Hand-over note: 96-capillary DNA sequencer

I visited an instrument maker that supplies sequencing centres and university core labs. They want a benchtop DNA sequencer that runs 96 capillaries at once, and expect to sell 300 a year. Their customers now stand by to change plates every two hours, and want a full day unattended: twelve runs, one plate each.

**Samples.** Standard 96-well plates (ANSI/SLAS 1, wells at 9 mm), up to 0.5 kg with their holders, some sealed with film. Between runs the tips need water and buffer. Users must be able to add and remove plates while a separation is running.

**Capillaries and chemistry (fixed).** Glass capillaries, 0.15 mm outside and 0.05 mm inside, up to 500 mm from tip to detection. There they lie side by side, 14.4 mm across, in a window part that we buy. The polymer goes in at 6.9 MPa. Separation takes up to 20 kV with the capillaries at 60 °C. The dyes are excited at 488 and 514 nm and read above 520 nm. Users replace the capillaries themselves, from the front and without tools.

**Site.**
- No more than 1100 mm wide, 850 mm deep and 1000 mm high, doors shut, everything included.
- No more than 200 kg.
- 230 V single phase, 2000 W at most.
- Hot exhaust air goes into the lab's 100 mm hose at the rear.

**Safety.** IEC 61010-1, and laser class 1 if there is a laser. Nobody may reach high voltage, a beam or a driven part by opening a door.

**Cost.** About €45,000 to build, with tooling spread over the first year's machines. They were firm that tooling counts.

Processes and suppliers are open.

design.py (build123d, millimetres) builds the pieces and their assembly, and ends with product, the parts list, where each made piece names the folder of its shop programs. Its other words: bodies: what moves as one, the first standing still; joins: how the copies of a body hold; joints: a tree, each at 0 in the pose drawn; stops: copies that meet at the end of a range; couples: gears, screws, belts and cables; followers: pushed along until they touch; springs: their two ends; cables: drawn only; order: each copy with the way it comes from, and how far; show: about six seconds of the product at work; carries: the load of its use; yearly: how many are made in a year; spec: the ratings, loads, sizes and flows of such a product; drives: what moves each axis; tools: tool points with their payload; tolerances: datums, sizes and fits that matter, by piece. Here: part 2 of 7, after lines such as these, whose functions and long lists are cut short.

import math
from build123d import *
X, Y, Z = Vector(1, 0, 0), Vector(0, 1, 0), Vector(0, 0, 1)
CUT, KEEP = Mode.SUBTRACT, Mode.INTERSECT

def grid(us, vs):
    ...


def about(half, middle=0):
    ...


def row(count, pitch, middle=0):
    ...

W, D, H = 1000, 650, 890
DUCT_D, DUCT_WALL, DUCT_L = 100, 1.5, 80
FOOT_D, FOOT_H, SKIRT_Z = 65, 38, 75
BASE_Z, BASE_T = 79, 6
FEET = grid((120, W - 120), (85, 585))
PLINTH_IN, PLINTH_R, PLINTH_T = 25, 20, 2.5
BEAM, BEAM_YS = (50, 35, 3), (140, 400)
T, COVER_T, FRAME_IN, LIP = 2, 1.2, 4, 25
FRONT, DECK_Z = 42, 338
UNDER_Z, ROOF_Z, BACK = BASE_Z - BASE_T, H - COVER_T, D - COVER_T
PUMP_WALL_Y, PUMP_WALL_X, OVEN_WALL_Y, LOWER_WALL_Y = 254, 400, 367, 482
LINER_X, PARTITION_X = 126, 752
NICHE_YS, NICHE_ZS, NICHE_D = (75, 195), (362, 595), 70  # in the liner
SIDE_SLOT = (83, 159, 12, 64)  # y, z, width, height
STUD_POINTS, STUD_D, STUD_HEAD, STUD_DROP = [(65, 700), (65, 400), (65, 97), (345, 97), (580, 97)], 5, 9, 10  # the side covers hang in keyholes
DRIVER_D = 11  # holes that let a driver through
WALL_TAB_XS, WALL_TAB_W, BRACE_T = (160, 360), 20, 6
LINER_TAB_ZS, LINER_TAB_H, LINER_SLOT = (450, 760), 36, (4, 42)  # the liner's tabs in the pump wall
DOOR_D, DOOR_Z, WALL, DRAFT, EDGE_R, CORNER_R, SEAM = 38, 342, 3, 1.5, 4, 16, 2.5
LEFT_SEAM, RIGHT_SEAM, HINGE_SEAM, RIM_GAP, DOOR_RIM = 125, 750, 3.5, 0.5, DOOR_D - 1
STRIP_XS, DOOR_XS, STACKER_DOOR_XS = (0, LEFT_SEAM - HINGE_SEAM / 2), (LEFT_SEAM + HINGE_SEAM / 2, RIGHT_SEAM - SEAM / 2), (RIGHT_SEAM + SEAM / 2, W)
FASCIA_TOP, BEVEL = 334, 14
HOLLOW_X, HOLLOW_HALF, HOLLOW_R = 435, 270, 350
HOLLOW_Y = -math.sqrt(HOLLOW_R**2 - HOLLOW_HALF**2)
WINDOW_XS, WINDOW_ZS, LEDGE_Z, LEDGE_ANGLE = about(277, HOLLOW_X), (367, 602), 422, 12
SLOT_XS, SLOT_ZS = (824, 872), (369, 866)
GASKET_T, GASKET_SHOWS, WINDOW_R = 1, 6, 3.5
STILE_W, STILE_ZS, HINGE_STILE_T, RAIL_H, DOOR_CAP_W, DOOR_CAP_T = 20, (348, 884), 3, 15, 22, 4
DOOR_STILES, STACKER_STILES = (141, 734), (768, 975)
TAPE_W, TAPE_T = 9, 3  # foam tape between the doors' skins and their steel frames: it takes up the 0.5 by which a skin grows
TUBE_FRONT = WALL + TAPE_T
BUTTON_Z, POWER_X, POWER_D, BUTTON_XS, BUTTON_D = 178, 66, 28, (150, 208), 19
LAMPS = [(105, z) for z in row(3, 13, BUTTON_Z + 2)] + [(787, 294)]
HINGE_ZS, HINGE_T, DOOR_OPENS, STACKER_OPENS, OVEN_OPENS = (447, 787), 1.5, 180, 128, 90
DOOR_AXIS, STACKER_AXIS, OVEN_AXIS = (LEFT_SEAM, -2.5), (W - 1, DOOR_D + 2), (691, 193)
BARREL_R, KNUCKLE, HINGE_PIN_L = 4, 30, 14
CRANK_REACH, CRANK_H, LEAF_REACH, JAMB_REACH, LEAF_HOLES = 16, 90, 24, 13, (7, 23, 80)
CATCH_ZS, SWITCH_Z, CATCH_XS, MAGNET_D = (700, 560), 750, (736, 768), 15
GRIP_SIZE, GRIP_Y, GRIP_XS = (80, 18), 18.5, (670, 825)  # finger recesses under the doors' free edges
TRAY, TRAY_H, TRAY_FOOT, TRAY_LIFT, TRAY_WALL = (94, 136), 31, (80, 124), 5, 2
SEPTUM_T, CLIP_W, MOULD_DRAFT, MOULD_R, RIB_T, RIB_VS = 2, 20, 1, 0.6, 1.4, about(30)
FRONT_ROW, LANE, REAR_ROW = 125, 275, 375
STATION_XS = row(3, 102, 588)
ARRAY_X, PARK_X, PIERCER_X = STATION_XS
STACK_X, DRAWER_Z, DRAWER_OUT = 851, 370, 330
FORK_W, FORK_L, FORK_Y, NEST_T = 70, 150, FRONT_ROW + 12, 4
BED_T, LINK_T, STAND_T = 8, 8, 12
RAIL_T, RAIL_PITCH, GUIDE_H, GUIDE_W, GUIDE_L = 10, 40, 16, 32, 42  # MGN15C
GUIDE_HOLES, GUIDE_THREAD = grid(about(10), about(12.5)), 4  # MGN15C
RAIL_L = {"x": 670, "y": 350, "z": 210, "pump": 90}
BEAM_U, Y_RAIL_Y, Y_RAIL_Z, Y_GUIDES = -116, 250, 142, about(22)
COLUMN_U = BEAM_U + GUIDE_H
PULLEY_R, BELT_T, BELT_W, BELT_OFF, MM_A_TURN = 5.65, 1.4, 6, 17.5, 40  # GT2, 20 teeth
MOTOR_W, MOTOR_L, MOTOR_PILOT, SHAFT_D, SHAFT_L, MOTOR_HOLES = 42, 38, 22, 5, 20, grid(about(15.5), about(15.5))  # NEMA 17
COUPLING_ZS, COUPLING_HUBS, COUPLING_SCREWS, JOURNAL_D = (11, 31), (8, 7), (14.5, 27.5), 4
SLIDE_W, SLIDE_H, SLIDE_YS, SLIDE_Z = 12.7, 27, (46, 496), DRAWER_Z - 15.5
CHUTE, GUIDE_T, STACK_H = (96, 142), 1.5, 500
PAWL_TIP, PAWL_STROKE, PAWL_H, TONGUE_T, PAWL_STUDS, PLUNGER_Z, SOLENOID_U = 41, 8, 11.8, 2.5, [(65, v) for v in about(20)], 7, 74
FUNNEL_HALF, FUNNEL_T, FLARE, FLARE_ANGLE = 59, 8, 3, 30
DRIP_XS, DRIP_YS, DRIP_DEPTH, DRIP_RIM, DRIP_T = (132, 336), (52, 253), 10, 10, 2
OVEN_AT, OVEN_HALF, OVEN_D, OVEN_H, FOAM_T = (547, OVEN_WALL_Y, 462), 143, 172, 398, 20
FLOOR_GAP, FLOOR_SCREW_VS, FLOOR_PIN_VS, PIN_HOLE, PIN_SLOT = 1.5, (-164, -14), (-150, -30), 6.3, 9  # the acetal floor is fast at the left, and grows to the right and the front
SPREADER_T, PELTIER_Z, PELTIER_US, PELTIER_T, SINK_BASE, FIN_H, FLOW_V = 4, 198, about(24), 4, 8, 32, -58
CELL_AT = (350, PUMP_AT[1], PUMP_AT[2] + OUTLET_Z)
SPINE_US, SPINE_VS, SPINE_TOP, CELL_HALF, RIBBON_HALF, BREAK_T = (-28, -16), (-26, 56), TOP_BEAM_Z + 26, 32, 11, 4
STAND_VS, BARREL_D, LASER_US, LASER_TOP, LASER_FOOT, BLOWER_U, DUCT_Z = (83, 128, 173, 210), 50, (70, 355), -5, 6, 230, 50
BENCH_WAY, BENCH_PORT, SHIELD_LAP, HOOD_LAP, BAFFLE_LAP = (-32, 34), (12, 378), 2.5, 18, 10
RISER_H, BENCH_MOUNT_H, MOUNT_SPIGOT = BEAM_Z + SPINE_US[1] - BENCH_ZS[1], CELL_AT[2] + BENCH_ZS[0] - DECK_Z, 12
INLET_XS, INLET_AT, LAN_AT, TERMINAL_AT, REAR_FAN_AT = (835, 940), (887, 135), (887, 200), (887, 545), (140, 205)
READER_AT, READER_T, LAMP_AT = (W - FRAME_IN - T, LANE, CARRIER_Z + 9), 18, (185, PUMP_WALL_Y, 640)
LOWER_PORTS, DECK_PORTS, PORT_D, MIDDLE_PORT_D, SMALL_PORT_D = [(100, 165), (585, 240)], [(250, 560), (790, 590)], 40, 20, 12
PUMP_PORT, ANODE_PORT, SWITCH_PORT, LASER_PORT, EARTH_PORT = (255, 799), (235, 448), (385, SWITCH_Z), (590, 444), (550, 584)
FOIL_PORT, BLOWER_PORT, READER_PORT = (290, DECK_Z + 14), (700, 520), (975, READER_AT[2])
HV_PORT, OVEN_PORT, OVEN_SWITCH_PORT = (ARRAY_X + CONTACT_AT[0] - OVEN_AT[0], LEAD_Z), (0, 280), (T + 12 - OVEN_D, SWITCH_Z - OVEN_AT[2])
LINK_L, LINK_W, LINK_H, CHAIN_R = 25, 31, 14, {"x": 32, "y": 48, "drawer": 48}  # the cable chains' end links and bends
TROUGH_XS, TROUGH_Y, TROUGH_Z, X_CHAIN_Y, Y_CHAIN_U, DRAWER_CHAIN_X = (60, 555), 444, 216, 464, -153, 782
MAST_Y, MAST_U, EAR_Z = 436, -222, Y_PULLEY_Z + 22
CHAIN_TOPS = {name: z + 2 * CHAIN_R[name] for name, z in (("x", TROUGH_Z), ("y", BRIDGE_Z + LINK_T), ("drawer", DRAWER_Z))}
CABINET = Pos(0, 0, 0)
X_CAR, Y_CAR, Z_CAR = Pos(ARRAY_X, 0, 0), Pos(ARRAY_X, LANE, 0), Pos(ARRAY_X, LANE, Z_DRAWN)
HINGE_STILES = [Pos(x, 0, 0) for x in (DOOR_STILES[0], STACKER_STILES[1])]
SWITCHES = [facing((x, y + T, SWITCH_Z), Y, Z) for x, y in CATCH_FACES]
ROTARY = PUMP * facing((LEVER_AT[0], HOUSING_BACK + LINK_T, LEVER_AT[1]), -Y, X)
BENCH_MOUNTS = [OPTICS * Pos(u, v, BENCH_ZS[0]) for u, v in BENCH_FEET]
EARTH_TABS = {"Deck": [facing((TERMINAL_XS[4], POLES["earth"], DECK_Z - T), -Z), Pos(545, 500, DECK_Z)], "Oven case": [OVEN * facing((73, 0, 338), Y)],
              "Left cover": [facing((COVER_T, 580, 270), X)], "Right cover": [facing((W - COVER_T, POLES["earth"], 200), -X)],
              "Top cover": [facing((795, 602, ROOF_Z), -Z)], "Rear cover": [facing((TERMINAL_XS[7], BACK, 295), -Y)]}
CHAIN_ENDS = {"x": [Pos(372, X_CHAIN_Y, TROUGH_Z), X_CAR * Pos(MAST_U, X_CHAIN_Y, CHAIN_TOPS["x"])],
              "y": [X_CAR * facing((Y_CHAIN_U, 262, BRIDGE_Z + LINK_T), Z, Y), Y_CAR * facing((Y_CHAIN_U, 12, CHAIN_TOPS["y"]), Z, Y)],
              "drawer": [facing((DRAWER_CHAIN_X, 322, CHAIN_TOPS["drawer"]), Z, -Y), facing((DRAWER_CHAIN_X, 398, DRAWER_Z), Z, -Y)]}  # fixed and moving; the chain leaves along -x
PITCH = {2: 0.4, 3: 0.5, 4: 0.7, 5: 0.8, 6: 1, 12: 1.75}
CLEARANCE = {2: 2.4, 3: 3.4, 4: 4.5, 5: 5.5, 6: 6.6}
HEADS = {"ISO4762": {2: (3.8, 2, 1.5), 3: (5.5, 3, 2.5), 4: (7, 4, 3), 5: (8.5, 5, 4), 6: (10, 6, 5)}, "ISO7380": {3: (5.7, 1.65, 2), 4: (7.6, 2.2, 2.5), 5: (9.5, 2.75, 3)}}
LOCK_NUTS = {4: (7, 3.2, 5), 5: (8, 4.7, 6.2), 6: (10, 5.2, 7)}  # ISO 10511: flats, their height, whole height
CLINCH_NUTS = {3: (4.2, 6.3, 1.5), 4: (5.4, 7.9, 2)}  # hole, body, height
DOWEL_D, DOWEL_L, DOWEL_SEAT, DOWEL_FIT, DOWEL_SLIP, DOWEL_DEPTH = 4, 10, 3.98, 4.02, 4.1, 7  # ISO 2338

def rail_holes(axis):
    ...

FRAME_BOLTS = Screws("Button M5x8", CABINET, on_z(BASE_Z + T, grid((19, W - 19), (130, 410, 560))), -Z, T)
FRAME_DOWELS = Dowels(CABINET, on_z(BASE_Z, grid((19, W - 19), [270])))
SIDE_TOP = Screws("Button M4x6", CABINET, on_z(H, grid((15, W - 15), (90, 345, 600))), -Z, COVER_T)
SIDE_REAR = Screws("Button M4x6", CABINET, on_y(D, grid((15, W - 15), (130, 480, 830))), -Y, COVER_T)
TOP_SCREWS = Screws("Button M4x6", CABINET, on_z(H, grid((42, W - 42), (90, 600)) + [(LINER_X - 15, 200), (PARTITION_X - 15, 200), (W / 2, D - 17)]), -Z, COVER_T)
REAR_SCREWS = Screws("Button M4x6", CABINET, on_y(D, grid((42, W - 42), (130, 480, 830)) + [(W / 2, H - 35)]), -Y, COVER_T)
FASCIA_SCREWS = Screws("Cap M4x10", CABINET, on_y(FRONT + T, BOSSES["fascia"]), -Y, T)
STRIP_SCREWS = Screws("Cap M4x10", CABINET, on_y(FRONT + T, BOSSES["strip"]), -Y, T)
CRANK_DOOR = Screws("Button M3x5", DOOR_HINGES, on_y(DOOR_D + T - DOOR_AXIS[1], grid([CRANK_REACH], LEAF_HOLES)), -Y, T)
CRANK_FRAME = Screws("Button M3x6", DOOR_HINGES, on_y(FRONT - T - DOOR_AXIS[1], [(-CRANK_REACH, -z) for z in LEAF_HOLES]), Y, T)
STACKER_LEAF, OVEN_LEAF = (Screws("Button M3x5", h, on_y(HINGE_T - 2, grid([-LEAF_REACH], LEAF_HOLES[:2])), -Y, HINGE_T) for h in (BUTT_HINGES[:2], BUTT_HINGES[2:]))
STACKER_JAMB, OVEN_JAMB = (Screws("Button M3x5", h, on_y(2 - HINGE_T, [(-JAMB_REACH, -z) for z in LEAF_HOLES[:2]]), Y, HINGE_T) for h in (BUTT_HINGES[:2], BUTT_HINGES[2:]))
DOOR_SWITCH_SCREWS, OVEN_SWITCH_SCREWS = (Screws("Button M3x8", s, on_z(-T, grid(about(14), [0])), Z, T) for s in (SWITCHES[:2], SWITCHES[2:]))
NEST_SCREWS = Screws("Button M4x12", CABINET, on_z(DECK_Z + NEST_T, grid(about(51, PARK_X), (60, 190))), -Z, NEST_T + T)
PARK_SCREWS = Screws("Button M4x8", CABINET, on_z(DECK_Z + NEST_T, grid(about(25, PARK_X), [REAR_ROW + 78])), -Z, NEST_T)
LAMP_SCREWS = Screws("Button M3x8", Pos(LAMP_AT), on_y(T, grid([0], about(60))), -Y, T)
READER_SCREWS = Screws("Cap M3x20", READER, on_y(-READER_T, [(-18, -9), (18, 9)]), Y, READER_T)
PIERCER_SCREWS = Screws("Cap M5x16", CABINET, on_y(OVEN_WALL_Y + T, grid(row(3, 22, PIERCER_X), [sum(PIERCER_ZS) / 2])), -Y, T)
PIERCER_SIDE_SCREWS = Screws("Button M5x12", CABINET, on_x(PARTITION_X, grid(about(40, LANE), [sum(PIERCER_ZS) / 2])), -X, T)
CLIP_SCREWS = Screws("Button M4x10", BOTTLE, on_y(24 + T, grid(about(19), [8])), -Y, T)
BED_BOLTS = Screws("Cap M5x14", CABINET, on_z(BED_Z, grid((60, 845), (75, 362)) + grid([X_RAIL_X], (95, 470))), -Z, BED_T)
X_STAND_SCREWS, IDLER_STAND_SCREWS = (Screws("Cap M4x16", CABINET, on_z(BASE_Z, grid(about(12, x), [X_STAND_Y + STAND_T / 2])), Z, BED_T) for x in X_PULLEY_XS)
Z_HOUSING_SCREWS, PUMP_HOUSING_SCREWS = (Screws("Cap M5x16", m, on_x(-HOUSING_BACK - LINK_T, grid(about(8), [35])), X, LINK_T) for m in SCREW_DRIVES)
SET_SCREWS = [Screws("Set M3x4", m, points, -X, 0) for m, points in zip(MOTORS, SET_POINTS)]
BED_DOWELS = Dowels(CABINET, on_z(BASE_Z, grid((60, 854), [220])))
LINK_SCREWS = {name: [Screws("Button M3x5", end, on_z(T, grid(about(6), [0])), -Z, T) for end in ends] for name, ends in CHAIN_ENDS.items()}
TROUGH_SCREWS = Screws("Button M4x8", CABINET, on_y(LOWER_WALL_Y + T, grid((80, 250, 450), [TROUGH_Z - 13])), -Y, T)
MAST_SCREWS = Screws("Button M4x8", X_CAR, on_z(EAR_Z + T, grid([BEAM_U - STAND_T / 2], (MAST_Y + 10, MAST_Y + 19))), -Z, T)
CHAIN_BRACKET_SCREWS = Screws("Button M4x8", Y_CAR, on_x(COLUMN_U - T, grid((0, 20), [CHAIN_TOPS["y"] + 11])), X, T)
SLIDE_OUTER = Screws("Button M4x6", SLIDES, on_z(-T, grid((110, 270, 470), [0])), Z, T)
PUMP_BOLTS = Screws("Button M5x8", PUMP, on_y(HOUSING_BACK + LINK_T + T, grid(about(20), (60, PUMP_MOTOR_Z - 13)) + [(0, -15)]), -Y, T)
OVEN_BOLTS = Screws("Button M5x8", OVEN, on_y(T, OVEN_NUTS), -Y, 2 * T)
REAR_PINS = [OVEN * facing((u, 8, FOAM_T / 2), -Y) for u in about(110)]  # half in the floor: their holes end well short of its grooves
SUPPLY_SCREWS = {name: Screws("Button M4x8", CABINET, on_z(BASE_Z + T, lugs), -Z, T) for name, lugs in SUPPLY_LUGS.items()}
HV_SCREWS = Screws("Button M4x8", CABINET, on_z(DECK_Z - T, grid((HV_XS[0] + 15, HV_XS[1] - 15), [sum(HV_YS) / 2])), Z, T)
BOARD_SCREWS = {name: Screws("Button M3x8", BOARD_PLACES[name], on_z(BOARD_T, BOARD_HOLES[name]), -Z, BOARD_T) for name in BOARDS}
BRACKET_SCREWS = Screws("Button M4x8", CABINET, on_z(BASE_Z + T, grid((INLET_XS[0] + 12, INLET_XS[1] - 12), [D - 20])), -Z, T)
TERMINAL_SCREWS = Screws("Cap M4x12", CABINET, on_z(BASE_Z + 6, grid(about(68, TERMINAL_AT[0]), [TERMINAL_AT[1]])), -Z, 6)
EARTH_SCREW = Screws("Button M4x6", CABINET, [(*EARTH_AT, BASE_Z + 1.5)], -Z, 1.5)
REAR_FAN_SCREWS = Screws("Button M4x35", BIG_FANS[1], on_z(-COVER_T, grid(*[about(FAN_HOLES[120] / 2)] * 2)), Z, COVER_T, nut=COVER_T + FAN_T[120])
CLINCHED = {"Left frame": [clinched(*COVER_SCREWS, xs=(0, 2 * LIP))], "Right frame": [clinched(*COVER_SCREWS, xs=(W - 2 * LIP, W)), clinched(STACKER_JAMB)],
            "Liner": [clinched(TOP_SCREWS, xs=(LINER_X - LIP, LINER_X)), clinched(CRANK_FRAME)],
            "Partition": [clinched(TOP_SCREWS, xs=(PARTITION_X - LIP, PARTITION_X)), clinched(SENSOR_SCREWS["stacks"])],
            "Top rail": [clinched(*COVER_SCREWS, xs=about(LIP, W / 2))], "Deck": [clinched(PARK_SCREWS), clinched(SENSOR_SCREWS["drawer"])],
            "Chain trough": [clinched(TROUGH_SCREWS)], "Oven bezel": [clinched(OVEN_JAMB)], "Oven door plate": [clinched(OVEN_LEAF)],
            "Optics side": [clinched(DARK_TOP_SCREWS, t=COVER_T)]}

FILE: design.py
# ---- Features. Each adds to, or cuts from, the part that is being built.
def outline(corners):
    """A sketch from corners (u, v) or (u, v, radius)."""
    turn = sum(a[0] * b[1] - b[0] * a[1] for a, b in zip(corners, corners[1:] + corners[:1]))
    with BuildSketch() as sketch:
        Polygon(*[c[:2] for c in corners][:: 1 if turn > 0 else -1], align=None)
        for u, v, radius in (c for c in corners if len(c) > 2 and c[2]):
            fillet(sketch.vertices().sort_by_distance((u, v, 0))[0], radius)
    return sketch.sketch


def pull(axis, sketch, span, mode=Mode.ADD):
    """Extrudes a sketch along an axis; it is drawn in the two other axes, in their order."""
    plane = {"x": Plane.YZ.offset(span[0]), "y": Plane.XZ.offset(-span[0]), "z": Plane.XY.offset(span[0])}[axis]
    extrude(plane * sketch, amount=span[1] - span[0], dir={"x": X, "y": Y, "z": Z}[axis], mode=mode)


def prism(axis, corners, span, mode=Mode.ADD):
    pull(axis, outline(corners), span, mode)


def pads(axis, size, points, span, mode=Mode.ADD, r=0):
    """Rectangles of one size, with corner radius r, about the points."""
    with BuildSketch() as sketch:
        with Locations(*points):
            if r * 2 == min(size):
                SlotOverall(max(size), min(size), rotation=90 * (size[1] > size[0]))
            elif r:
                RectangleRounded(*size, r)
            else:
                Rectangle(*size)
    pull(axis, sketch.sketch, span, mode)


def block(xs, ys, zs, mode=Mode.ADD, r=0, axis="z"):
    spans = dict(x=xs, y=ys, z=zs)
    span = spans.pop(axis)
    pads(axis, [abs(b - a) for a, b in spans.values()], [tuple((a + b) / 2 for a, b in spans.values())], span, mode, r)


def rounds(axis, d, points, span, mode=Mode.ADD):
    with BuildSketch() as sketch:
        with Locations(*points):
            Circle(d / 2)
    pull(axis, sketch.sketch, span, mode)


def bores(axis, d, points, span):
    rounds(axis, d, points, span, CUT)


def hexagon(flats, span, mode=Mode.ADD):
    with BuildSketch() as sketch:
        RegularPolygon(flats / 2, 6, major_radius=False)
    pull("z", sketch.sketch, span, mode)


def flutes(d, count, span, width):
    """Grooves for the fingers, along z and evenly round a diameter."""
    with BuildSketch() as sketch:
        with PolarLocations(d / 2, count):
            Circle(width / 2)
    pull("z", sketch.sketch, span, CUT)


def turned(corners, mode=Mode.ADD):
    """Revolves a half section of (radius, z) about z."""
    revolve(Plane.XZ * outline(corners), Axis.Z, mode=mode)


def sunk(places, d, top, bottom):
    """Holes down the -z of each place."""
    with Locations(*[p * Pos(0, 0, -(top + bottom) / 2) for p in places]):
        Cylinder(d / 2, bottom - top, mode=CUT)


def clear(*patterns, at=None, sink=0):
    """Clearance holes, with counterbores that rise by sink over the heads' seats."""
    for s in patterns:
        sunk(s.seen_from(at), CLEARANCE[s.d], -0.5, s.grip + 0.5)
        if sink:
            sunk(s.seen_from(at), HEADS["ISO4762"][s.d][0] + 1, -sink, 0)


def tapped(places, d, top, tip):
    """Blind threads: tapped past the screw's tip, and drilled past the tap."""
    spare = 1 if d < 4 else 1.5
    sunk(places, d, top, tip + spare)
    sunk(places, round(d - PITCH[d], 1), tip, tip + spare + math.ceil(3.2 * PITCH[d]) / 2)


def tap(*patterns, at=None, through=0):
    """Threads for the screws: blind, or through so thick a wall."""
    for s in patterns:
        if through:
            sunk(s.seen_from(at), s.d, s.grip - 0.5, s.grip + through)
        else:
            tapped(s.seen_from(at), s.d, s.grip, s.length)


def dowel_seats(dowels, through, at=CABINET):
    sunk([at.inverse() * p for p in dowels.faces], DOWEL_SEAT, 0, through)


def dowel_holes(dowels, at=CABINET, d=DOWEL_SLIP, depth=DOWEL_DEPTH):
    sunk([at.inverse() * p for p in dowels.faces], d, -depth, 0)


def dowel_hole_and_slot(dowels, zs, beyond=DOWEL_D):
    """The first dowel places a plate, and the second keeps it from turning."""
    first, (x, y) = ((p.position.X, p.position.Y) for p in dowels.faces)
    bores("z", DOWEL_SLIP, [first], zs)
    pads("z", (DOWEL_D + beyond, DOWEL_SLIP), [(x + (beyond - DOWEL_D) / 2, y)], zs, CUT, r=DOWEL_SLIP / 2)


def driver_holes(*patterns, beyond=10):
    """Holes on the screws' axes, in whatever stands further than so far over their heads."""
    for s in patterns:
        sunk(s.places, DRIVER_D, -W, -beyond)


def clinch_holes(name, at=CABINET):
    for nuts in CLINCHED[name]:
        sunk([at.inverse() * p for p in nuts.places], nuts.hole, -0.5, T + 0.5)


SIDES = {"left": (0, 0), "right": (0, 1), "front": (1, 0), "rear": (1, 1), "bottom": (2, 0), "top": (2, 1)}


def pan(axis, face, way, us, vs, t, **flanges):
    """A sheet square to an axis, its outside at face, with flanges bent the same way at an inside radius of t. A flange is a height, or (height, from, to)."""
    k = "xyz".index(axis)
    outside = dict(zip([i for i in range(3) if i != k], (us, vs)))
    flat = {i: list(span) for i, span in outside.items()} | {k: (face, face + way * t)}
    for i, end in (SIDES[side] for side in flanges):
        flat[i][end] += 2 * t * (1 - 2 * end)
    block(flat[0], flat[1], flat[2], axis=axis)
    for side, size in flanges.items():
        i, end = SIDES[side]
        j = 3 - i - k
        relief = [t / 2 * (flat[j][e] != outside[j][e]) for e in (0, 1)]
        height, *run = size if isinstance(size, tuple) else (size, flat[j][0] + relief[0], flat[j][1] - relief[1])
        section = [(2 * t + 1, 0, 0), (0, 0, 2 * t), (0, height, 0), (t, height, 0), (t, t, t), (2 * t + 1, t, 0)]
        section = [(outside[i][end] + a * (1 - 2 * end), face + way * b, r) for a, b, r in section]
        prism("xyz"[j], [c if i < k else (c[1], c[0], c[2]) for c in section], run)


# ======== Base and frame
def make_base_plate():
    with BuildPart() as p:
        zs = (UNDER_Z, BASE_Z)
        block((FRAME_IN, W - FRAME_IN), (FRONT - 2, BACK - 0.8), zs, r=4)
        bores("z", 14, FEET, zs)
        sunk(X_STAND_SCREWS.places + IDLER_STAND_SCREWS.places, 10, -BASE_T, 0)
        dowel_seats(BED_DOWELS, BASE_T)
        dowel_seats(FRAME_DOWELS, BASE_T)
        tap(FRAME_BOLTS, BED_BOLTS, *SUPPLY_SCREWS.values(), BRACKET_SCREWS, TERMINAL_SCREWS, EARTH_SCREW, through=BASE_T)
    return p.part


PLINTH_HALF = (W / 2 - PLINTH_IN, (D - PLINTH_IN - FRONT) / 2)


def make_plinth_band():
    (a, b), t, r = PLINTH_HALF, PLINTH_T, PLINTH_R
    with BuildPart() as p:
        prism("z", [(-a, -0.25), (-a, -b, r + t), (a, -b, r + t), (a, -0.25), (a - t, -0.25), (a - t, t - b, r), (t - a, t - b, r), (t - a, -0.25)], (0, UNDER_Z - FOOT_H))
    return p.part


def make_base_beam():
    w, h, wall = BEAM
    with BuildPart() as p:
        xs = about(PLINTH_HALF[0] - 6)
        block(xs, about(w / 2), about(h / 2), r=2 * wall, axis="x")
        block(xs, about(w / 2 - wall), about(h / 2 - wall), CUT, r=wall, axis="x")
    return p.part


def make_foot_boss():
    h = UNDER_Z - FOOT_H
    with BuildPart() as p:
        turned([(6, 0), (18.5, 0), (19.5, 1), (19.5, h), (6, h)])
    return p.part


def make_levelling_foot():
    with BuildPart() as p:
        turned([(0, 0), (FOOT_D / 2, 0, 2), (FOOT_D / 2, FOOT_H - 8, 4), (0, FOOT_H - 8)])
        hexagon(19, (FOOT_H - 8, FOOT_H))
        rounds("z", 12, [(0, 0)], (FOOT_H, FOOT_H + 32))
    return p.part


def side_frame(x, way):
    pan("x", x, way, (FRONT, BACK), (BASE_Z, ROOF_Z), T, front=38, rear=50, top=50, bottom=26)
    pads("x", (235, 170), grid(about(140, 345), [205]), (x, x + way * T), CUT, r=15)
    pads("x", (235, 440), grid(about(140, 345), [610]), (x, x + way * T), CUT, r=15)
    pads("x", (STUD_D + 0.4, STUD_DROP + STUD_D + 0.4), [(y, z + STUD_DROP / 2) for y, z in STUD_POINTS], (x, x + way * T), CUT, r=STUD_D / 2 + 0.2)
    bores("x", STUD_HEAD + 1, [(y, z + STUD_DROP) for y, z in STUD_POINTS], (x, x + way * T))
    dowel_hole_and_slot(FRAME_DOWELS, (BASE_Z, BASE_Z + T))
    clear(FRAME_BOLTS, FASCIA_SCREWS)
    driver_holes(FRAME_BOLTS, FASCIA_SCREWS)


def make_left_frame():
    with BuildPart() as p:
        side_frame(FRAME_IN, 1)
        clear(STRIP_SCREWS)
        driver_holes(STRIP_SCREWS)
        clinch_holes("Left frame")
    return p.part


def make_right_frame():
    with BuildPart() as p:
        side_frame(W - FRAME_IN, -1)
        tap(READER_SCREWS, at=CABINET, through=T)
        driver_holes(SLIDE_OUTER)
        clinch_holes("Right frame")
    return p.part


def make_deck():
    inside, zs = (FRAME_IN + T, W - FRAME_IN - T), (DECK_Z - T, DECK_Z)
    with BuildPart() as p:
        pan("z", DECK_Z, -1, inside, (FRONT, D - 6), T, front=(24, 44, W - 44), rear=20)
        block((ARRAY_X - 50, PIERCER_X + 50), about(73, LANE), zs, CUT, r=4)
        pads("z", (FORK_W, FORK_L), grid(STATION_XS, [FORK_Y]), zs, CUT, r=4)
        block(about(FORK_W / 2, PARK_X), (LANE, REAR_ROW + 65), zs, CUT, r=4)
        block(about(CHUTE[0] / 2 + FLARE, STACK_X), (FRONT_ROW - CHUTE[1] / 2 - FLARE, LANE + CHUTE[1] / 2 + FLARE), zs, CUT, r=2)
        block(*((a + DRIP_RIM - 2, b - DRIP_RIM + 2) for a, b in (DRIP_XS, DRIP_YS)), zs, CUT, r=16)
        bores("z", PORT_D, DECK_PORTS, zs)
        bores("z", MIDDLE_PORT_D, [BLOWER_PORT], zs)
        pads("z", (WALL_TAB_W + 0.2, T + 0.2), grid(WALL_TAB_XS, [PUMP_WALL_Y + T / 2]), zs, CUT)
        sunk(BENCH_MOUNTS, MOUNT_SPIGOT + 0.3, 0, 2 * BENCH_MOUNT_H)
        clear(HV_SCREWS, NEST_SCREWS)
        driver_holes(FRAME_BOLTS)
        clinch_holes("Deck")
    return p.part


def make_deck_brace():
    """Welded under the deck, it carries the tongues between the reservoirs: a hand's 50 N at a tip gives 45 MPa. A lowered plate passes 4 under it."""
    zs = (DECK_Z - T - BRACE_T, DECK_Z - T)
    with BuildPart() as p:
        block(about(162, PARK_X), (FRONT + 2 * T + 0.5, LANE - 75), zs, r=4)
        pads("z", (FORK_W + 8, FORK_L), grid(STATION_XS, [FORK_Y]), zs, CUT, r=6)
        tap(NEST_SCREWS, through=BRACE_T)
    return p.part


def make_lower_wall():
    ys = (LOWER_WALL_Y, LOWER_WALL_Y + T)
    with BuildPart() as p:
        block((FRAME_IN + T, W - FRAME_IN - T), ys, (BASE_Z + 4, DECK_Z - T))
        bores("y", PORT_D, LOWER_PORTS, ys)
        bores("y", SMALL_PORT_D, [READER_PORT], ys)
        pads("y", (8, 60), grid(row(10, 16, 690), [275]), ys, CUT, r=4)
        for screws in BOARD_SCREWS.values():
            sunk(screws.places, 4.2, 0, 20)
        clear(TROUGH_SCREWS)
        driver_holes(FASCIA_SCREWS)
    return p.part


def make_liner():
    with BuildPart() as p:
        pan("x", LINER_X, -1, (FRONT, PUMP_WALL_Y), (DECK_Z, ROOF_Z), T, front=40, top=LIP)
        pads("x", (2 * T, LINER_TAB_H), grid([PUMP_WALL_Y], LINER_TAB_ZS), (LINER_X - T, LINER_X))
        block((LINER_X - T, LINER_X), (NICHE_YS[0] + T, NICHE_YS[1] - T), (NICHE_ZS[0] + T, NICHE_ZS[1] - T), CUT, r=2, axis="x")
        clear(STRIP_SCREWS)
        clinch_holes("Liner")
    return p.part


def make_liner_niche():
    with BuildPart() as p:
        pan("x", LINER_X - NICHE_D, 1, NICHE_YS, NICHE_ZS, T, **dict.fromkeys(("front", "rear", "bottom", "top"), NICHE_D - T))
    return p.part


def make_pump_wall():
    """Two tabs place it in the deck, as their spigots do the bench's mounts. The bench's nose passes through it with 3 and more all round."""
    ys = (PUMP_WALL_Y, PUMP_WALL_Y + T)
    with BuildPart() as p:
        pan("y", PUMP_WALL_Y, 1, (LINER_X - 16, PUMP_WALL_X), (DECK_Z, ROOF_Z - 4), T, right=OVEN_WALL_Y - PUMP_WALL_Y)
        pads("y", (WALL_TAB_W, 2 * T), grid(WALL_TAB_XS, [DECK_Z]), ys)
        pads("y", LINER_SLOT, grid([LINER_X - 0.2], LINER_TAB_ZS), ys, CUT, r=1)
        block([CELL_AT[0] + u for u in BENCH_WAY], ys, (DECK_Z + 10, CELL_AT[2] + SPINE_TOP + 3), CUT, r=1, axis="y")
        sunk([ROTARY], 43, -5, 5)
        sunk(PUMP_HOUSING_SCREWS.places, 11, -5, 5)
        bores("y", MIDDLE_PORT_D, [PUMP_PORT], ys)
        bores("y", SMALL_PORT_D, [ANODE_PORT, SWITCH_PORT, (LAMP_AT[0], LAMP_AT[2])], ys)
        bores("x", SMALL_PORT_D, [FOIL_PORT], (PUMP_WALL_X - T, PUMP_WALL_X))
        clear(PUMP_BOLTS, LAMP_SCREWS, CLIP_SCREWS, at=CABINET)
    return p.part


def rear_pin_holes(datum, ys):
    """A hole for the oven floor's left pin, and a slot for its right one."""
    left, right = ((p.X, p.Z) for p in ((datum.inverse() * pin).position for pin in REAR_PINS))
    bores("y", PIN_HOLE, [left], ys)
    pads("y", (PIN_SLOT, PIN_HOLE), [right], ys, CUT, r=PIN_HOLE / 2)


def make_oven_wall():
    ys = (OVEN_WALL_Y, OVEN_WALL_Y + T)
    with BuildPart() as p:
        block((PUMP_WALL_X - T, PARTITION_X - T), ys, (DECK_Z, ROOF_Z - 4))
        block(about(60, PARK_X), ys, (DECK_Z - 10, DECK_Z + 55), CUT, r=4, axis="y")
        pads("y", (126, 126), [(OVEN_AT[0], OVEN_AT[2] + PELTIER_Z)], ys, CUT, r=3)
        for d, (u, z) in ((SMALL_PORT_D, HV_PORT), (MIDDLE_PORT_D + 8, OVEN_PORT)):
            bores("y", d, [(OVEN_AT[0] + u, OVEN_AT[2] + z)], ys)
        sunk(EARTH_TABS["Oven case"], MIDDLE_PORT_D, -T, 0)
        bores("y", SMALL_PORT_D, [(CATCH_XS[0], SWITCH_Z)], ys)
        rear_pin_holes(CABINET, ys)
        clear(OVEN_BOLTS, PIERCER_SCREWS, at=CABINET)
    return p.part


def switch_holes(screws, places, at):
    clear(screws, at=at)
    sunk([at.inverse() * s for s in places], 8, 0, T)


def make_partition():
    with BuildPart() as p:
        pan("x", PARTITION_X, -1, (FRONT, D - 12), (DECK_Z, ROOF_Z), T, front=26, top=(LIP, FRONT + 5, D - 40))
        block((PARTITION_X - LIP, PARTITION_X), (D - 40, D), (ROOF_Z - 52, ROOF_Z), CUT)
        bores("x", PORT_D, [LASER_PORT, EARTH_PORT], (PARTITION_X - T, PARTITION_X))
        clear(SLIDE_OUTER, PIERCER_SIDE_SCREWS, at=CABINET)
        switch_holes(DOOR_SWITCH_SCREWS, SWITCHES[:1], CABINET)
        clinch_holes("Partition")
    return p.part


def make_catch_bracket():
    with BuildPart() as p:
        pan("y", FRONT, 1, (PARTITION_X, PARTITION_X + 32), (CATCH_ZS[0] - 15, SWITCH_Z + 28), T, left=LIP)
        switch_holes(DOOR_SWITCH_SCREWS, SWITCHES[1:2], CABINET)
    return p.part


def make_slide_bracket():
    with BuildPart() as p:
        pan("x", 2 * STACK_X - PARTITION_X, 1, (SLIDE_YS[0] + 2, SLIDE_YS[1]), (DECK_Z, DRAWER_Z - 2), T, bottom=LIP)
        clear(SLIDE_OUTER, at=CABINET)
    return p.part


def make_top_rail():
    with BuildPart() as p:
        pan("y", BACK, -1, (FRAME_IN + 50, W - FRAME_IN - 50), (ROOF_Z - 50, ROOF_Z), T, top=30)
        clinch_holes("Top rail")
    return p.part


def make_grommet(d, t=T):  # its tapered lip is pushed through the sheet
    r = d / 2
    with BuildPart() as p:
        turned([(r - 2, -1.5), (r + 0.5, -1.5), (r + 1.5, 0), (r, 0), (r, t), (r + 2, t), (r + 2, t + 1.5), (r - 2, t + 1.5)])
    return p.part


def make_chain_link():
    with BuildPart() as p:
        block(about(LINK_L / 2), about(LINK_W / 2), (0, LINK_H))
        block(about(LINK_L / 2), about(LINK_W / 2 - 3), (T, LINK_H), CUT)
        clear(LINK_SCREWS["x"][0])
    return p.part


def make_chain_trough():
    lip, wall, z = TROUGH_Y, LOWER_WALL_Y, TROUGH_Z
    with BuildPart() as p:
        prism("x", [(lip, z + 14), (lip, z - T, 2 * T), (wall - T, z - T, T), (wall - T, z - 22), (wall, z - 22), (wall, z, 2 * T), (lip + T, z, T), (lip + T, z + 14)], TROUGH_XS)
        tap(LINK_SCREWS["x"][0], at=CABINET, through=T)
        clinch_holes("Chain trough")
    return p.part


def make_chain_mast():
    shelf, foot = (MAST_U - 16, MAST_U + 14), (BEAM_U - STAND_T - 8, BEAM_U + 2)
    with BuildPart() as p:
        pan("y", MAST_Y, 1, (shelf[0], foot[1]), (EAR_Z, CHAIN_TOPS["x"]), T, top=(X_CHAIN_Y + LINK_W / 2 - MAST_Y, *shelf), bottom=(26, *foot))
        clear(MAST_SCREWS)
        tap(LINK_SCREWS["x"][1], at=X_CAR, through=T)
    return p.part


def make_chain_bracket():
    with BuildPart() as p:
        pan("z", CHAIN_TOPS["y"] - T, 1, (Y_CHAIN_U - 17, COLUMN_U), (-8, 28), T, right=21)
        clear(CHAIN_BRACKET_SCREWS)
        tap(LINK_SCREWS["y"][1], at=Y_CAR, through=T)
    return p.part


def make_chain_shelf():
    with BuildPart() as p:
        pan("z", CHAIN_TOPS["drawer"] - T, 1, (PARTITION_X, DRAWER_CHAIN_X + 16), about(16, CHAIN_ENDS["drawer"][0].position.Y), T, left=22)
        tap(LINK_SCREWS["drawer"][0], at=CABINET, through=T)
    return p.part


def make_earth_tab():  # 6.3 mm blade to IEC 61210
    with BuildPart() as p:
        block(about(5), about(4), (0, 0.8))
        block(about(3.15), about(0.4), (0.8, 10))
    return p.part


# ======== Covers
def side_cover(x, way):
    pan("x", x, way, (FRONT, D), (SKIRT_Z, H), COVER_T, top=LIP, rear=LIP)
    clear(SIDE_TOP, SIDE_REAR)

def make_cover_stud():  # the frame's sheet lies between its shoulder and its head
    shoulder, r, head = FRAME_IN - COVER_T - 0.1, STUD_D / 2, STUD_HEAD / 2
    neck = shoulder + T + 0.3
    with BuildPart() as p:
        turned([(0, 0), (6, 0), (6, shoulder), (r, shoulder), (r, neck), (head, neck), (head, neck + 1), (head - 1, neck + 2), (0, neck + 2)])
    return p.part


def make_left_cover():
    with BuildPart() as p:
        side_cover(0, 1)
    return p.part


def make_right_cover():
    with BuildPart() as p:
        side_cover(W, -1)
        pads("x", SIDE_SLOT[2:], [SIDE_SLOT[:2]], (W - COVER_T, W), CUT, r=SIDE_SLOT[2] / 2)
    return p.part


def make_top_cover():
    with BuildPart() as p:
        pan("z", H, -1, (LIP + 0.5, W - LIP - 0.5), (FRONT, D), COVER_T, rear=20)
        bores("z", 2 * (HOLLOW_R + WALL + DOOR_CAP_W + 3), [(HOLLOW_X, HOLLOW_Y)], (ROOF_Z, H))
        clear(TOP_SCREWS)
    return p.part


DUCT_AT = (CELL_AT[0] + BLOWER_U, CELL_AT[2] + DUCT_Z)


def make_rear_cover():
    ys = (BACK, D)
    with BuildPart() as p:
        block((LIP + 0.5, W - LIP - 0.5), ys, (SKIRT_Z, H - 20.5))
        for u in row(11, 8.5):  # slots of 6 keep fingers from the blower's wheel
            pads("y", (6, 2 * math.sqrt((DUCT_D / 2 - 5.5) ** 2 - u**2) + 6), [(DUCT_AT[0] + u, DUCT_AT[1])], ys, CUT, r=3)
        block((INLET_XS[0] + 6, INLET_XS[1] - 6), ys, (INLET_AT[1] - 30, LAN_AT[1] + 18), CUT, r=4, axis="y")
        pads("y", (5, 90), grid(row(10, 9, REAR_FAN_AT[0]), [REAR_FAN_AT[1]]), ys, CUT, r=2.5)
        pads("y", (5, 70), grid(row(20, 14, DUCT_AT[0] + 40), (270, 750)), ys, CUT, r=2.5)
        clear(REAR_SCREWS, REAR_FAN_SCREWS, at=CABINET)
    return p.part


def make_exhaust_duct():
    with BuildPart() as p:
        rounds("z", DUCT_D, [(0, 0)], (0, DUCT_L))
        bores("z", DUCT_D - 2 * DUCT_WALL, [(0, 0)], (0, DUCT_L))
    return p.part


# ======== Formed front: its face is y = 0
LEAN = math.tan(math.radians(DRAFT))


def inset(corners, wall):
    with BuildSketch() as sketch:
        add(outline(corners))
        if wall:
            offset(amount=-wall)
    return sketch.sketch


def plan(xs, radii, depth):
    """The plan of a front piece whose rim spans xs; its walls run on 10 past the rim."""
    return [(xs[0] - 10 * LEAN, depth + 10), (xs[0] + depth * LEAN, 0, radii[0]), (xs[1] - depth * LEAN, 0, radii[1]), (xs[1] + 10 * LEAN, depth + 10)]


def dish(xs, zs, radii, depth=DOOR_D, bevel=0, edge=EDGE_R + 1, wall=0):
    """The outer body of a front piece, or the room inside its wall. radii: its upright corners, where they are larger than its edges."""
    side = [(y, z) for z, y, *_ in plan(zs, (0, 0), depth)]
    if bevel:
        side[2:3] = [(0, zs[1] - bevel), (bevel, zs[1] - (depth - bevel) * LEAN)]
    with BuildPart() as p:
        pull("z", inset(plan(xs, radii, depth), wall), (zs[0] - 5, zs[1] + 5))
        pull("x", inset(side, wall), (xs[0] - 5, xs[1] + 5), KEEP)
        sharp = [e for e in p.edges() if e.center().Y < depth and not (e.length > 100 and abs(e.tangent_at(0.5).Z) > 0.99 and radii[e.center().X > sum(xs) / 2])]
        fillet(sharp, edge - wall)
    return p.part


DISHES = {"fascia": dict(xs=(0, W), zs=(SKIRT_Z, FASCIA_TOP), radii=(CORNER_R, CORNER_R), bevel=BEVEL, edge=EDGE_R),
          "strip": dict(xs=STRIP_XS, zs=(DOOR_Z, H), radii=(CORNER_R, 0)),
          "stacker door": dict(xs=STACKER_DOOR_XS, zs=(DOOR_Z, H), radii=(0, CORNER_R))}


def formed_shell(name):
    add(dish(**DISHES[name]))
    add(dish(**DISHES[name], wall=WALL), mode=CUT)
    split(bisect_by=Plane.XZ.offset(RIM_GAP - DOOR_D))


def make_fascia():
    with BuildPart() as p:
        formed_shell("fascia")
        bores("y", POWER_D - 3, [(POWER_X, BUTTON_Z)], (0, WALL))
        bores("y", BUTTON_D - 3, grid(BUTTON_XS, [BUTTON_Z]), (0, WALL))
        bores("y", 5.1, LAMPS, (0, WALL))
    return p.part


def make_left_strip():
    with BuildPart() as p:
        formed_shell("strip")
    return p.part


def make_stacker_door_skin():
    with BuildPart() as p:
        formed_shell("stacker door")
        block(SLOT_XS, (0, WALL), SLOT_ZS, CUT, r=WINDOW_R, axis="y")
        pads("y", (GRIP_SIZE[0], 6), [(GRIP_XS[1], DOOR_Z + 2)], (GRIP_Y - GRIP_SIZE[1] / 2, DOOR_D), CUT, r=3)
    return p.part


def door_section(wall, hollow):
    """The main door in plan, from its face (or the inside of its wall) backward."""
    with BuildSketch() as sketch:
        add(inset(plan(DOOR_XS, (EDGE_R, EDGE_R), DOOR_D), wall))
        with Locations((HOLLOW_X, 90)):
            Rectangle(2 * HOLLOW_HALF + 2 * wall, 120)
        if hollow:
            with Locations((HOLLOW_X, HOLLOW_Y)):
                Circle(HOLLOW_R + wall, mode=CUT)
            fillet([v for v in sketch.vertices() if abs(v.Y - wall) < 0.01 and abs(v.X - HOLLOW_X) < HOLLOW_HALF + 5], EDGE_R - wall)
    return sketch.sketch


def make_main_door_skin():
    step = sum(WINDOW_ZS) / 2
    with BuildPart() as p:
        for hollow, zs in ((False, (DOOR_Z, step)), (True, (step, H))):
            pull("z", door_section(0, hollow), zs)
            pull("z", door_section(WALL, hollow), zs, CUT)
        pads("z", (24, 20), grid(DOOR_XS, [DOOR_RIM + 10]), (DOOR_Z, H), CUT)
        block((DOOR_XS[0] + 8, HOLLOW_X - HOLLOW_HALF + 1), (30, 60), (DOOR_Z, H), CUT)
        block((HOLLOW_X + HOLLOW_HALF - 1, DOOR_XS[1] - 8), (30, 60), (DOOR_Z, H), CUT)
        block(WINDOW_XS, (-1, 150), WINDOW_ZS, CUT, r=WINDOW_R, axis="y")
    return p.part


PANE_Y = WALL + GASKET_T
PANE_XS, PANE_ZS = about(283, HOLLOW_X), (WINDOW_ZS[0] - 9, WINDOW_ZS[1] + 10)


def pane_body(wall, margin=0):
    """All that lies behind the window's face, or behind its inside."""
    slope, front = math.radians(LEDGE_ANGLE), PANE_Y + wall
    ledge = LEDGE_Z - wall / math.cos(slope)
    with BuildPart() as scoop:
        rounds("z", 2 * (HOLLOW_R + front), [(HOLLOW_X, HOLLOW_Y)], (DOOR_Z, H))
        prism("x", [(-20, ledge - 20 * math.tan(slope)), (200, ledge + 200 * math.tan(slope)), (200, H), (-20, H)], (0, W), KEEP)
        fillet([e for e in scoop.edges() if e.geom_type == GeomType.ELLIPSE], EDGE_R + wall)
    with BuildPart() as p:
        block((PANE_XS[0] - margin, PANE_XS[1] + margin), (front, 150 + wall), (PANE_ZS[0] - margin, PANE_ZS[1] + margin))
        add(scoop.part, mode=CUT)
        fillet([e for e in p.edges() if abs(e.center().Y - front) < 0.01 and abs(e.center().X - HOLLOW_X) < HOLLOW_HALF + 8 and LEDGE_Z - 10 < e.center().Z < PANE_ZS[1] - 10], EDGE_R - wall)
    return p.part


def make_main_window():
    with BuildPart() as p:
        add(pane_body(0))
        add(pane_body(WALL, 1), mode=CUT)
    return p.part


def make_window_gasket():
    ys, top = (WALL, PANE_Y), WINDOW_ZS[1] - 1
    with BuildPart() as p:
        block(PANE_XS, ys, (PANE_ZS[0], top))
        block((WINDOW_XS[0] + GASKET_SHOWS, WINDOW_XS[1] - GASKET_SHOWS), ys, (WINDOW_ZS[0] + GASKET_SHOWS, top + 10), CUT, r=2, axis="y")
    return p.part


HEAD_GASKET_ANGLE = 49


def make_head_gasket():
    r, half = HOLLOW_R + WALL, math.radians(HEAD_GASKET_ANGLE)
    with BuildPart() as p:
        zs = (WINDOW_ZS[1] - GASKET_SHOWS, PANE_ZS[1])
        rounds("z", 2 * (r + GASKET_T), [(0, 0)], zs)
        bores("z", 2 * r, [(0, 0)], zs)
        prism("z", [(0, 0), (600 * math.tan(half), 600), (-600 * math.tan(half), 600)], zs, KEEP)
    return p.part


SLOT_PANE = ((SLOT_XS[0] - 10, SLOT_XS[1] + 10), (SLOT_ZS[0] - 4, SLOT_ZS[1] + 3))


def make_slot_gasket():
    with BuildPart() as p:
        block(SLOT_PANE[0], (WALL, PANE_Y), SLOT_PANE[1], r=2, axis="y")
        block((SLOT_XS[0] + 4, SLOT_XS[1] - 4), (WALL, PANE_Y), (SLOT_ZS[0] + 4, SLOT_ZS[1] - 4), CUT, r=2, axis="y")
    return p.part


def make_slot_window():
    with BuildPart() as p:
        block(SLOT_PANE[0], (PANE_Y, PANE_Y + WALL), SLOT_PANE[1], r=2, axis="y")
    return p.part


def door_tube(axis, width, span, t=T):
    for wall, mode in ((0, Mode.ADD), (t, CUT)):
        across, deep = about(width / 2 - wall), (TUBE_FRONT + wall, DOOR_D - wall)
        block(*((across, deep, span) if axis == "z" else (span, deep, across)), mode, r=1.5 * t - wall, axis=axis)


def make_latch_stile():
    with BuildPart() as p:
        door_tube("z", STILE_W, STILE_ZS)
    return p.part


def make_hinge_stile():
    with BuildPart() as p:
        door_tube("z", STILE_W, STILE_ZS, HINGE_STILE_T)
        tap(CRANK_DOOR, at=HINGE_STILES[0], through=HINGE_STILE_T)
    return p.part


def between(stiles):
    return stiles[0] + STILE_W / 2, stiles[1] - STILE_W / 2


def door_rail(stiles, grip_x):
    door_tube("x", RAIL_H, between(stiles))
    pads("z", GRIP_SIZE, [(grip_x, GRIP_Y)], (-RAIL_H, 0), CUT, r=6)


def make_door_rail():
    with BuildPart() as p:
        door_rail(DOOR_STILES, GRIP_XS[0])
    return p.part


def make_stacker_door_rail():
    with BuildPart() as p:
        door_rail(STACKER_STILES, GRIP_XS[1])
    return p.part


def make_stile_tape():
    with BuildPart() as p:
        block(about(TAPE_W / 2), (WALL, TUBE_FRONT), STILE_ZS)
    return p.part


def make_rail_tape(stiles):
    with BuildPart() as p:
        block(between(stiles), (WALL, TUBE_FRONT), about(TAPE_W / 2))
    return p.part


def make_door_cap():
    zs, centre = (STILE_ZS[1], STILE_ZS[1] + DOOR_CAP_T), [(HOLLOW_X, HOLLOW_Y)]
    with BuildPart() as p:
        rounds("z", 2 * (HOLLOW_R + WALL + DOOR_CAP_W), centre, zs)
        block(DOOR_XS, (WALL + 0.2, 200), zs, KEEP)
        block((DOOR_XS[0] + 4.5, DOOR_XS[1] - 4.5), (WALL + 0.2, DOOR_D), zs, r=2)
        bores("z", 2 * (HOLLOW_R + WALL + 0.2), centre, zs)
    return p.part


def make_cover_boss():
    length = FRONT - WALL
    with BuildPart() as p:
        turned([(0, 0), (9, 0), (9.5, -0.5), (9.5, -length), (0, -length)])
        tapped([Pos(0, 0, 0)], 4, 0, 8)
    return p.part


def pin_knuckle(r, pin, leaf):
    """The lower half of a lift-off hinge."""
    rounds("z", 2 * r, [(0, 0)], (-KNUCKLE, 0))
    prism("z", leaf, (-KNUCKLE, 0))
    turned([(0, 0), (pin / 2, 0), (pin / 2, HINGE_PIN_L - 1), (pin / 4, HINGE_PIN_L), (0, HINGE_PIN_L)])


def socket_knuckle(r, pin, leaf):
    rounds("z", 2 * r, [(0, 0)], (0, KNUCKLE))
    prism("z", leaf, (0, KNUCKLE))
    bores("z", pin + 0.1, [(0, 0)], (0, HINGE_PIN_L + 1))


WELD_LUG = [(-1.25, 0), (1.25, 0), (1.25, BARREL_R + 0.5), (-1.25, BARREL_R + 0.5)]


def make_hinge_pin():
    with BuildPart() as p:
        pin_knuckle(BARREL_R, 5, WELD_LUG)
    return p.part


def make_hinge_socket():
    with BuildPart() as p:
        socket_knuckle(BARREL_R, 5, WELD_LUG)
    return p.part


def cranked_leaf(s, back):
    """A leaf that lies in the seam, widens behind its knuckle, and turns aside at y = back: to the right and up (s = 1), or to the left and down."""
    h, front, y, reach = T / 2, WELD_LUG[2][1], back - DOOR_AXIS[1], CRANK_REACH + 8
    prism("z", [(-s * h, front), (-s * h, y, 2 * T), (s * reach, y), (s * reach, y - T), (s * h, y - T, T), (s * h, front)], sorted((0, s * CRANK_H)))
    prism("x", [(front, s * KNUCKLE), (front + 18, s * CRANK_H), (front, s * CRANK_H)], about(h), CUT)


def make_cranked_frame_leaf():
    with BuildPart() as p:
        cranked_leaf(-1, FRONT)
        clear(CRANK_FRAME)
    return p.part


def make_cranked_door_leaf():
    with BuildPart() as p:
        cranked_leaf(1, DOOR_D + T)
        clear(CRANK_DOOR)
    return p.part


def make_butt_frame_leaf():
    with BuildPart() as p:
        pin_knuckle(2, 2.5, [(0, 2), (-JAMB_REACH - 8, 2), (-JAMB_REACH - 8, 2 - HINGE_T), (0, 2 - HINGE_T)])
        clear(STACKER_JAMB)
    return p.part


def make_butt_door_leaf():
    with BuildPart() as p:
        socket_knuckle(2, 2.5, [(0, -2), (-LEAF_REACH - 6, -2), (-LEAF_REACH - 6, HINGE_T - 2), (0, HINGE_T - 2)])
        clear(STACKER_LEAF)
    return p.part


def make_catch_magnet():
    with BuildPart() as p:
        rounds("z", MAGNET_D, [(0, 0)], (0, FRONT - DOOR_D))
    return p.part


def make_door_switch():  # it senses its coded magnet through the hole in the sheet
    with BuildPart() as p:
        block(about(19), about(7), (0, 24), r=1)
        rounds("z", 7, [(0, 0)], (-T, 0))
        tap(DOOR_SWITCH_SCREWS)
    return p.part


def make_coded_magnet():
    with BuildPart() as p:
        block(about(10), about(6), (DOOR_D - FRONT - T, -T - 2), r=2)
    return p.part


def push_button(d):
    turned([(0, 0.4), (d / 2 - 2.5, 1), (d / 2 - 2.5, 0.3), (d / 2 - 1.8, 0.3), (d / 2 - 1.8, 1.2), (d / 2, 0.6), (d / 2, 0), (d / 2 - 1.6, 0), (d / 2 - 1.6, -26), (0, -26)])
    pads("z", (3, 0.8), grid([0], about(3)), (-31, -26))


def make_power_button():
    with BuildPart() as p:
        push_button(POWER_D)
    return p.part


def make_push_button():
    with BuildPart() as p:
        push_button(BUTTON_D)
    return p.part


def button_nut(d):
    hexagon(d + 1, (-WALL - 3, -WALL))
    bores("z", d - 3.2, [(0, 0)], (-WALL - 3, -WALL))


def make_power_button_nut():
    with BuildPart() as p:
        button_nut(POWER_D)
    return p.part


def make_push_button_nut():
    with BuildPart() as p:
        button_nut(BUTTON_D)
    return p.part


def make_status_lamp():
    with BuildPart() as p:
        turned([(0, 0), (2.9, 0), (2.9, 1), (2.5, 1), (2.5, 4.6, 0.5), (0, 4.6)])
        pads("z", (0.5, 0.5), grid(about(1.25), [0]), (-4, 0))
    return p.part


def make_interior_lamp():
    with BuildPart() as p:
        prism("z", [(-9, 0), (-9, -14, 7), (9, -14, 7), (9, 0)], about(75))
        tap(LAMP_SCREWS)
    return p.part


def drip_body(wall):
    """All that lies over the tray's underside, or over its inside."""
    xs, ys = ((a + DRIP_RIM + wall, b - DRIP_RIM - wall) for a, b in (DRIP_XS, DRIP_YS))
    rim = DECK_Z + wall
    with BuildPart() as p:
        with BuildSketch(Plane.XY.offset(rim)):
            with Locations((sum(xs) / 2, sum(ys) / 2)):
                RectangleRounded(xs[1] - xs[0], ys[1] - ys[0], 16 - wall)
        extrude(amount=DRIP_T - DRIP_DEPTH, taper=5)
        fillet(p.edges().group_by(Axis.Z)[0], 4 - wall)
        block(DRIP_XS, DRIP_YS, (rim, DECK_Z + 2 * DRIP_T))
        fillet([f for f in p.faces() if f.inner_wires()][0].inner_wires()[0].edges(), 2 + wall)
    return p.part


def make_drip_tray():
    with BuildPart() as p:
        add(drip_body(0))
        add(drip_body(DRIP_T), mode=CUT)
    return p.part


def nest_pockets(xs, y, mouth, zs):
    pads("z", (TRAY_FOOT[0] + 1, TRAY_FOOT[1] + 1), grid(xs, [y]), zs, CUT, r=3)
    pads("z", (CLIP_W + 6, TRAY[1] + 6), grid(xs, [y]), zs, CUT, r=2)
    pads("z", (FORK_W, 60), grid(xs, [y + mouth]), zs, CUT)


def make_nest_plate():
    zs = (DECK_Z, DECK_Z + NEST_T)
    with BuildPart() as p:
        block(about(156, PARK_X), (FRONT + 6, LANE - 76), zs, r=3)
        nest_pockets(STATION_XS, FRONT_ROW, 60, zs)
        clear(NEST_SCREWS)
    return p.part


def make_park_nest():
    zs = (DECK_Z, DECK_Z + NEST_T)
    with BuildPart() as p:
        block(about(56, PARK_X), (LANE + 76, REAR_ROW + 88), zs, r=3)
        nest_pockets([PARK_X], REAR_ROW, -60, zs)
        clear(PARK_SCREWS)
    return p.part


# ======== Bought parts that several axes share
def make_screw(kind):
    head, size = kind.split(" M")
    d, length = (int(n) for n in size.split("x"))
    shank = [(0, -length), (d / 2 - 0.35, -length), (d / 2, 0.35 - length), (d / 2, 0)]
    with BuildPart() as p:
        if head == "Cap":
            across, high, key = HEADS["ISO4762"][d]
            turned(shank + [(across / 2, 0), (across / 2, 0.9 * high), (0.45 * across, high), (0, high)])
        elif head == "Button":
            across, high, key = HEADS["ISO7380"][d]
            turned(shank + [(across / 2, 0), (across / 2, 0.15 * high), (0.45 * across, 0.4 * high), (0.65 * key, high), (0, high)])
        elif head == "Shoulder":
            high, key = PAWL_H + 3.2, 2.5
            turned(shank + [(2.5, 0), (2.5, high - 3), (4.5, high - 3), (4.5, high), (0, high)])
        elif head in ("Thumb", "Nylon thumb"):
            high, key = 9, 0
            turned(shank + [(4, 0), (4, 5), (6, 5), (6, high, 0.5), (0, high)])
        else:
            high, key = 0, d / 2
            turned(shank + [(0, 0)])
        if key:
            hexagon(key, (high - 0.5 * key, high), CUT)
    return p.part


def make_nut(d, flats, high):
    with BuildPart() as p:
        hexagon(flats, (0, high))
        turned([(d / 2, 0), (flats / 2, 0), (0.6 * flats, 0.6), (0.6 * flats, high - 0.6), (flats / 2, high), (d / 2, high)], KEEP)
    return p.part


def make_lock_nut(d):
    flats, high, whole = LOCK_NUTS[d]
    with BuildPart() as p:
        add(make_nut(d, flats, high))
        turned([(d / 2, high), (0.47 * flats, high), (0.47 * flats, whole - 0.5), (0.4 * flats, whole), (d / 2, whole)])
    return p.part


def make_clinch_nut(d):
    hole, body, high = CLINCH_NUTS[d]
    with BuildPart() as p:
        turned([(d / 2, -0.9), (hole / 2, -0.9), (hole / 2, 0), (body / 2, 0), (body / 2, high), (d / 2, high)])
    return p.part


def make_ring(outside, bore, length):
    with BuildPart() as p:
        turned([(bore / 2, 0), (outside / 2, 0), (outside / 2, length), (bore / 2, length)])
    return p.part


def make_o_ring(bore, cord):
    with BuildPart() as p:
        Torus((bore + cord) / 2, cord / 2)
    return p.part


def make_rail(axis):
    with BuildPart() as p:
        prism("x", [(s * v, z) for s, side in ((1, 1), (-1, -1)) for v, z in [(7.5, 0), (7.5, 6), (6.5, 7), (7.5, 8), (7.5, RAIL_T)][::side]], about(RAIL_L[axis] / 2))
        bores("z", 3.5, grid(rail_holes(axis), [0]), (0, RAIL_T))
        bores("z", 6, grid(rail_holes(axis), [0]), (RAIL_T - 4.5, RAIL_T))
    return p.part


def make_guide_block():
    with BuildPart() as p:
        block(about(GUIDE_L / 2), about(GUIDE_W / 2), (4, GUIDE_H - 0.5))
        block(about(13.5), about(GUIDE_W / 2), (4, GUIDE_H))
        prism("x", [(s * v, z) for s, side in ((1, 1), (-1, -1)) for v, z in [(7.53, 0), (7.53, 6), (6.53, 7), (7.53, 8), (7.53, RAIL_T + 0.1)][::side]], about(GUIDE_L), CUT)
        bores("z", 3, GUIDE_HOLES, (GUIDE_H - GUIDE_THREAD, GUIDE_H))
    return p.part


def make_motor():
    with BuildPart() as p:
        pads("z", (MOTOR_W, MOTOR_W), [(0, 0)], (-8, 0), r=4)
        pads("z", (MOTOR_W, MOTOR_W), [(0, 0)], (8 - MOTOR_L, -8), r=9)
        pads("z", (MOTOR_W, MOTOR_W), [(0, 0)], (-MOTOR_L, 8 - MOTOR_L), r=4)
        rounds("z", MOTOR_PILOT, [(0, 0)], (0, 2))
        block((MOTOR_W / 2, MOTOR_W / 2 + 6), about(8), (1 - MOTOR_L, 7 - MOTOR_L))
        bores("z", SHAFT_D + 0.06, [(0, 0)], (-MOTOR_L, 2))
        bores("z", 26.4, [(0, 0)], (-28.1, -9.9))
        bores("z", 3, MOTOR_HOLES, (-5, 0))
    return p.part


def make_motor_rotor():
    with BuildPart() as p:
        rounds("z", SHAFT_D, [(0, 0)], (-MOTOR_L - 7, SHAFT_L))
        rounds("z", 26, [(0, 0)], (-28, -10))
        block((SHAFT_D / 2 - 0.5, SHAFT_D), about(SHAFT_D), (5, SHAFT_L), CUT)
    return p.part


def make_encoder():
    with BuildPart() as p:
        zs = (-MOTOR_L - 10, -MOTOR_L)
        rounds("z", 30, [(0, 0)], zs)
        block((0, 24), about(9), zs)
        bores("z", 8, [(0, 0)], (zs[0] + 2, zs[1]))
    return p.part


def belt_drum(flange):
    a, b = about(3.5, BELT_OFF)
    return [(8, a - flange), (8, a), (PULLEY_R, a), (PULLEY_R, b), (8, b), (8, b + flange)]


def make_pulley():
    with BuildPart() as p:
        turned([(SHAFT_D / 2, 6), (8, 6), *belt_drum(1)[1:], (SHAFT_D / 2, BELT_OFF + 4.5)])
        sunk(SET_SCREWS[0].local, 3, -3, 4)
    return p.part


def make_idler():
    with BuildPart() as p:
        turned([(2.5, BELT_OFF - 4), *belt_drum(0.5), (2.5, BELT_OFF + 4)])
    return p.part


def make_belt(centres):
    with BuildPart() as p:
        for r, mode in ((PULLEY_R + BELT_T, Mode.ADD), (PULLEY_R, CUT)):
            pads("z", (centres + 2 * r, 2 * r), [(centres / 2, 0)], about(BELT_W / 2, BELT_OFF), mode, r)
    return p.part


def make_e_clip():
    with BuildPart() as p:
        turned([(2, 0), (4.4, 0), (4.4, 0.7), (2, 0.7)])
        block((0, 5), about(1.7), (0, 0.7), CUT)
    return p.part


def make_coupling():
    """Each shaft is held in its hub alone: the bellows between them is free."""
    a, b = COUPLING_ZS
    low, high = a + COUPLING_HUBS[0], b - COUPLING_HUBS[1]
    with BuildPart() as p:
        turned([(SHAFT_D / 2, a), (8, a), (8, low), (6.5, low), (6.5, high), (8, high), (8, b), (JOURNAL_D / 2, b), (JOURNAL_D / 2, high), (4.5, high), (4.5, low), (SHAFT_D / 2, low)])
        sunk(SET_SCREWS[2].local, 3, -3, 4.75)
    return p.part
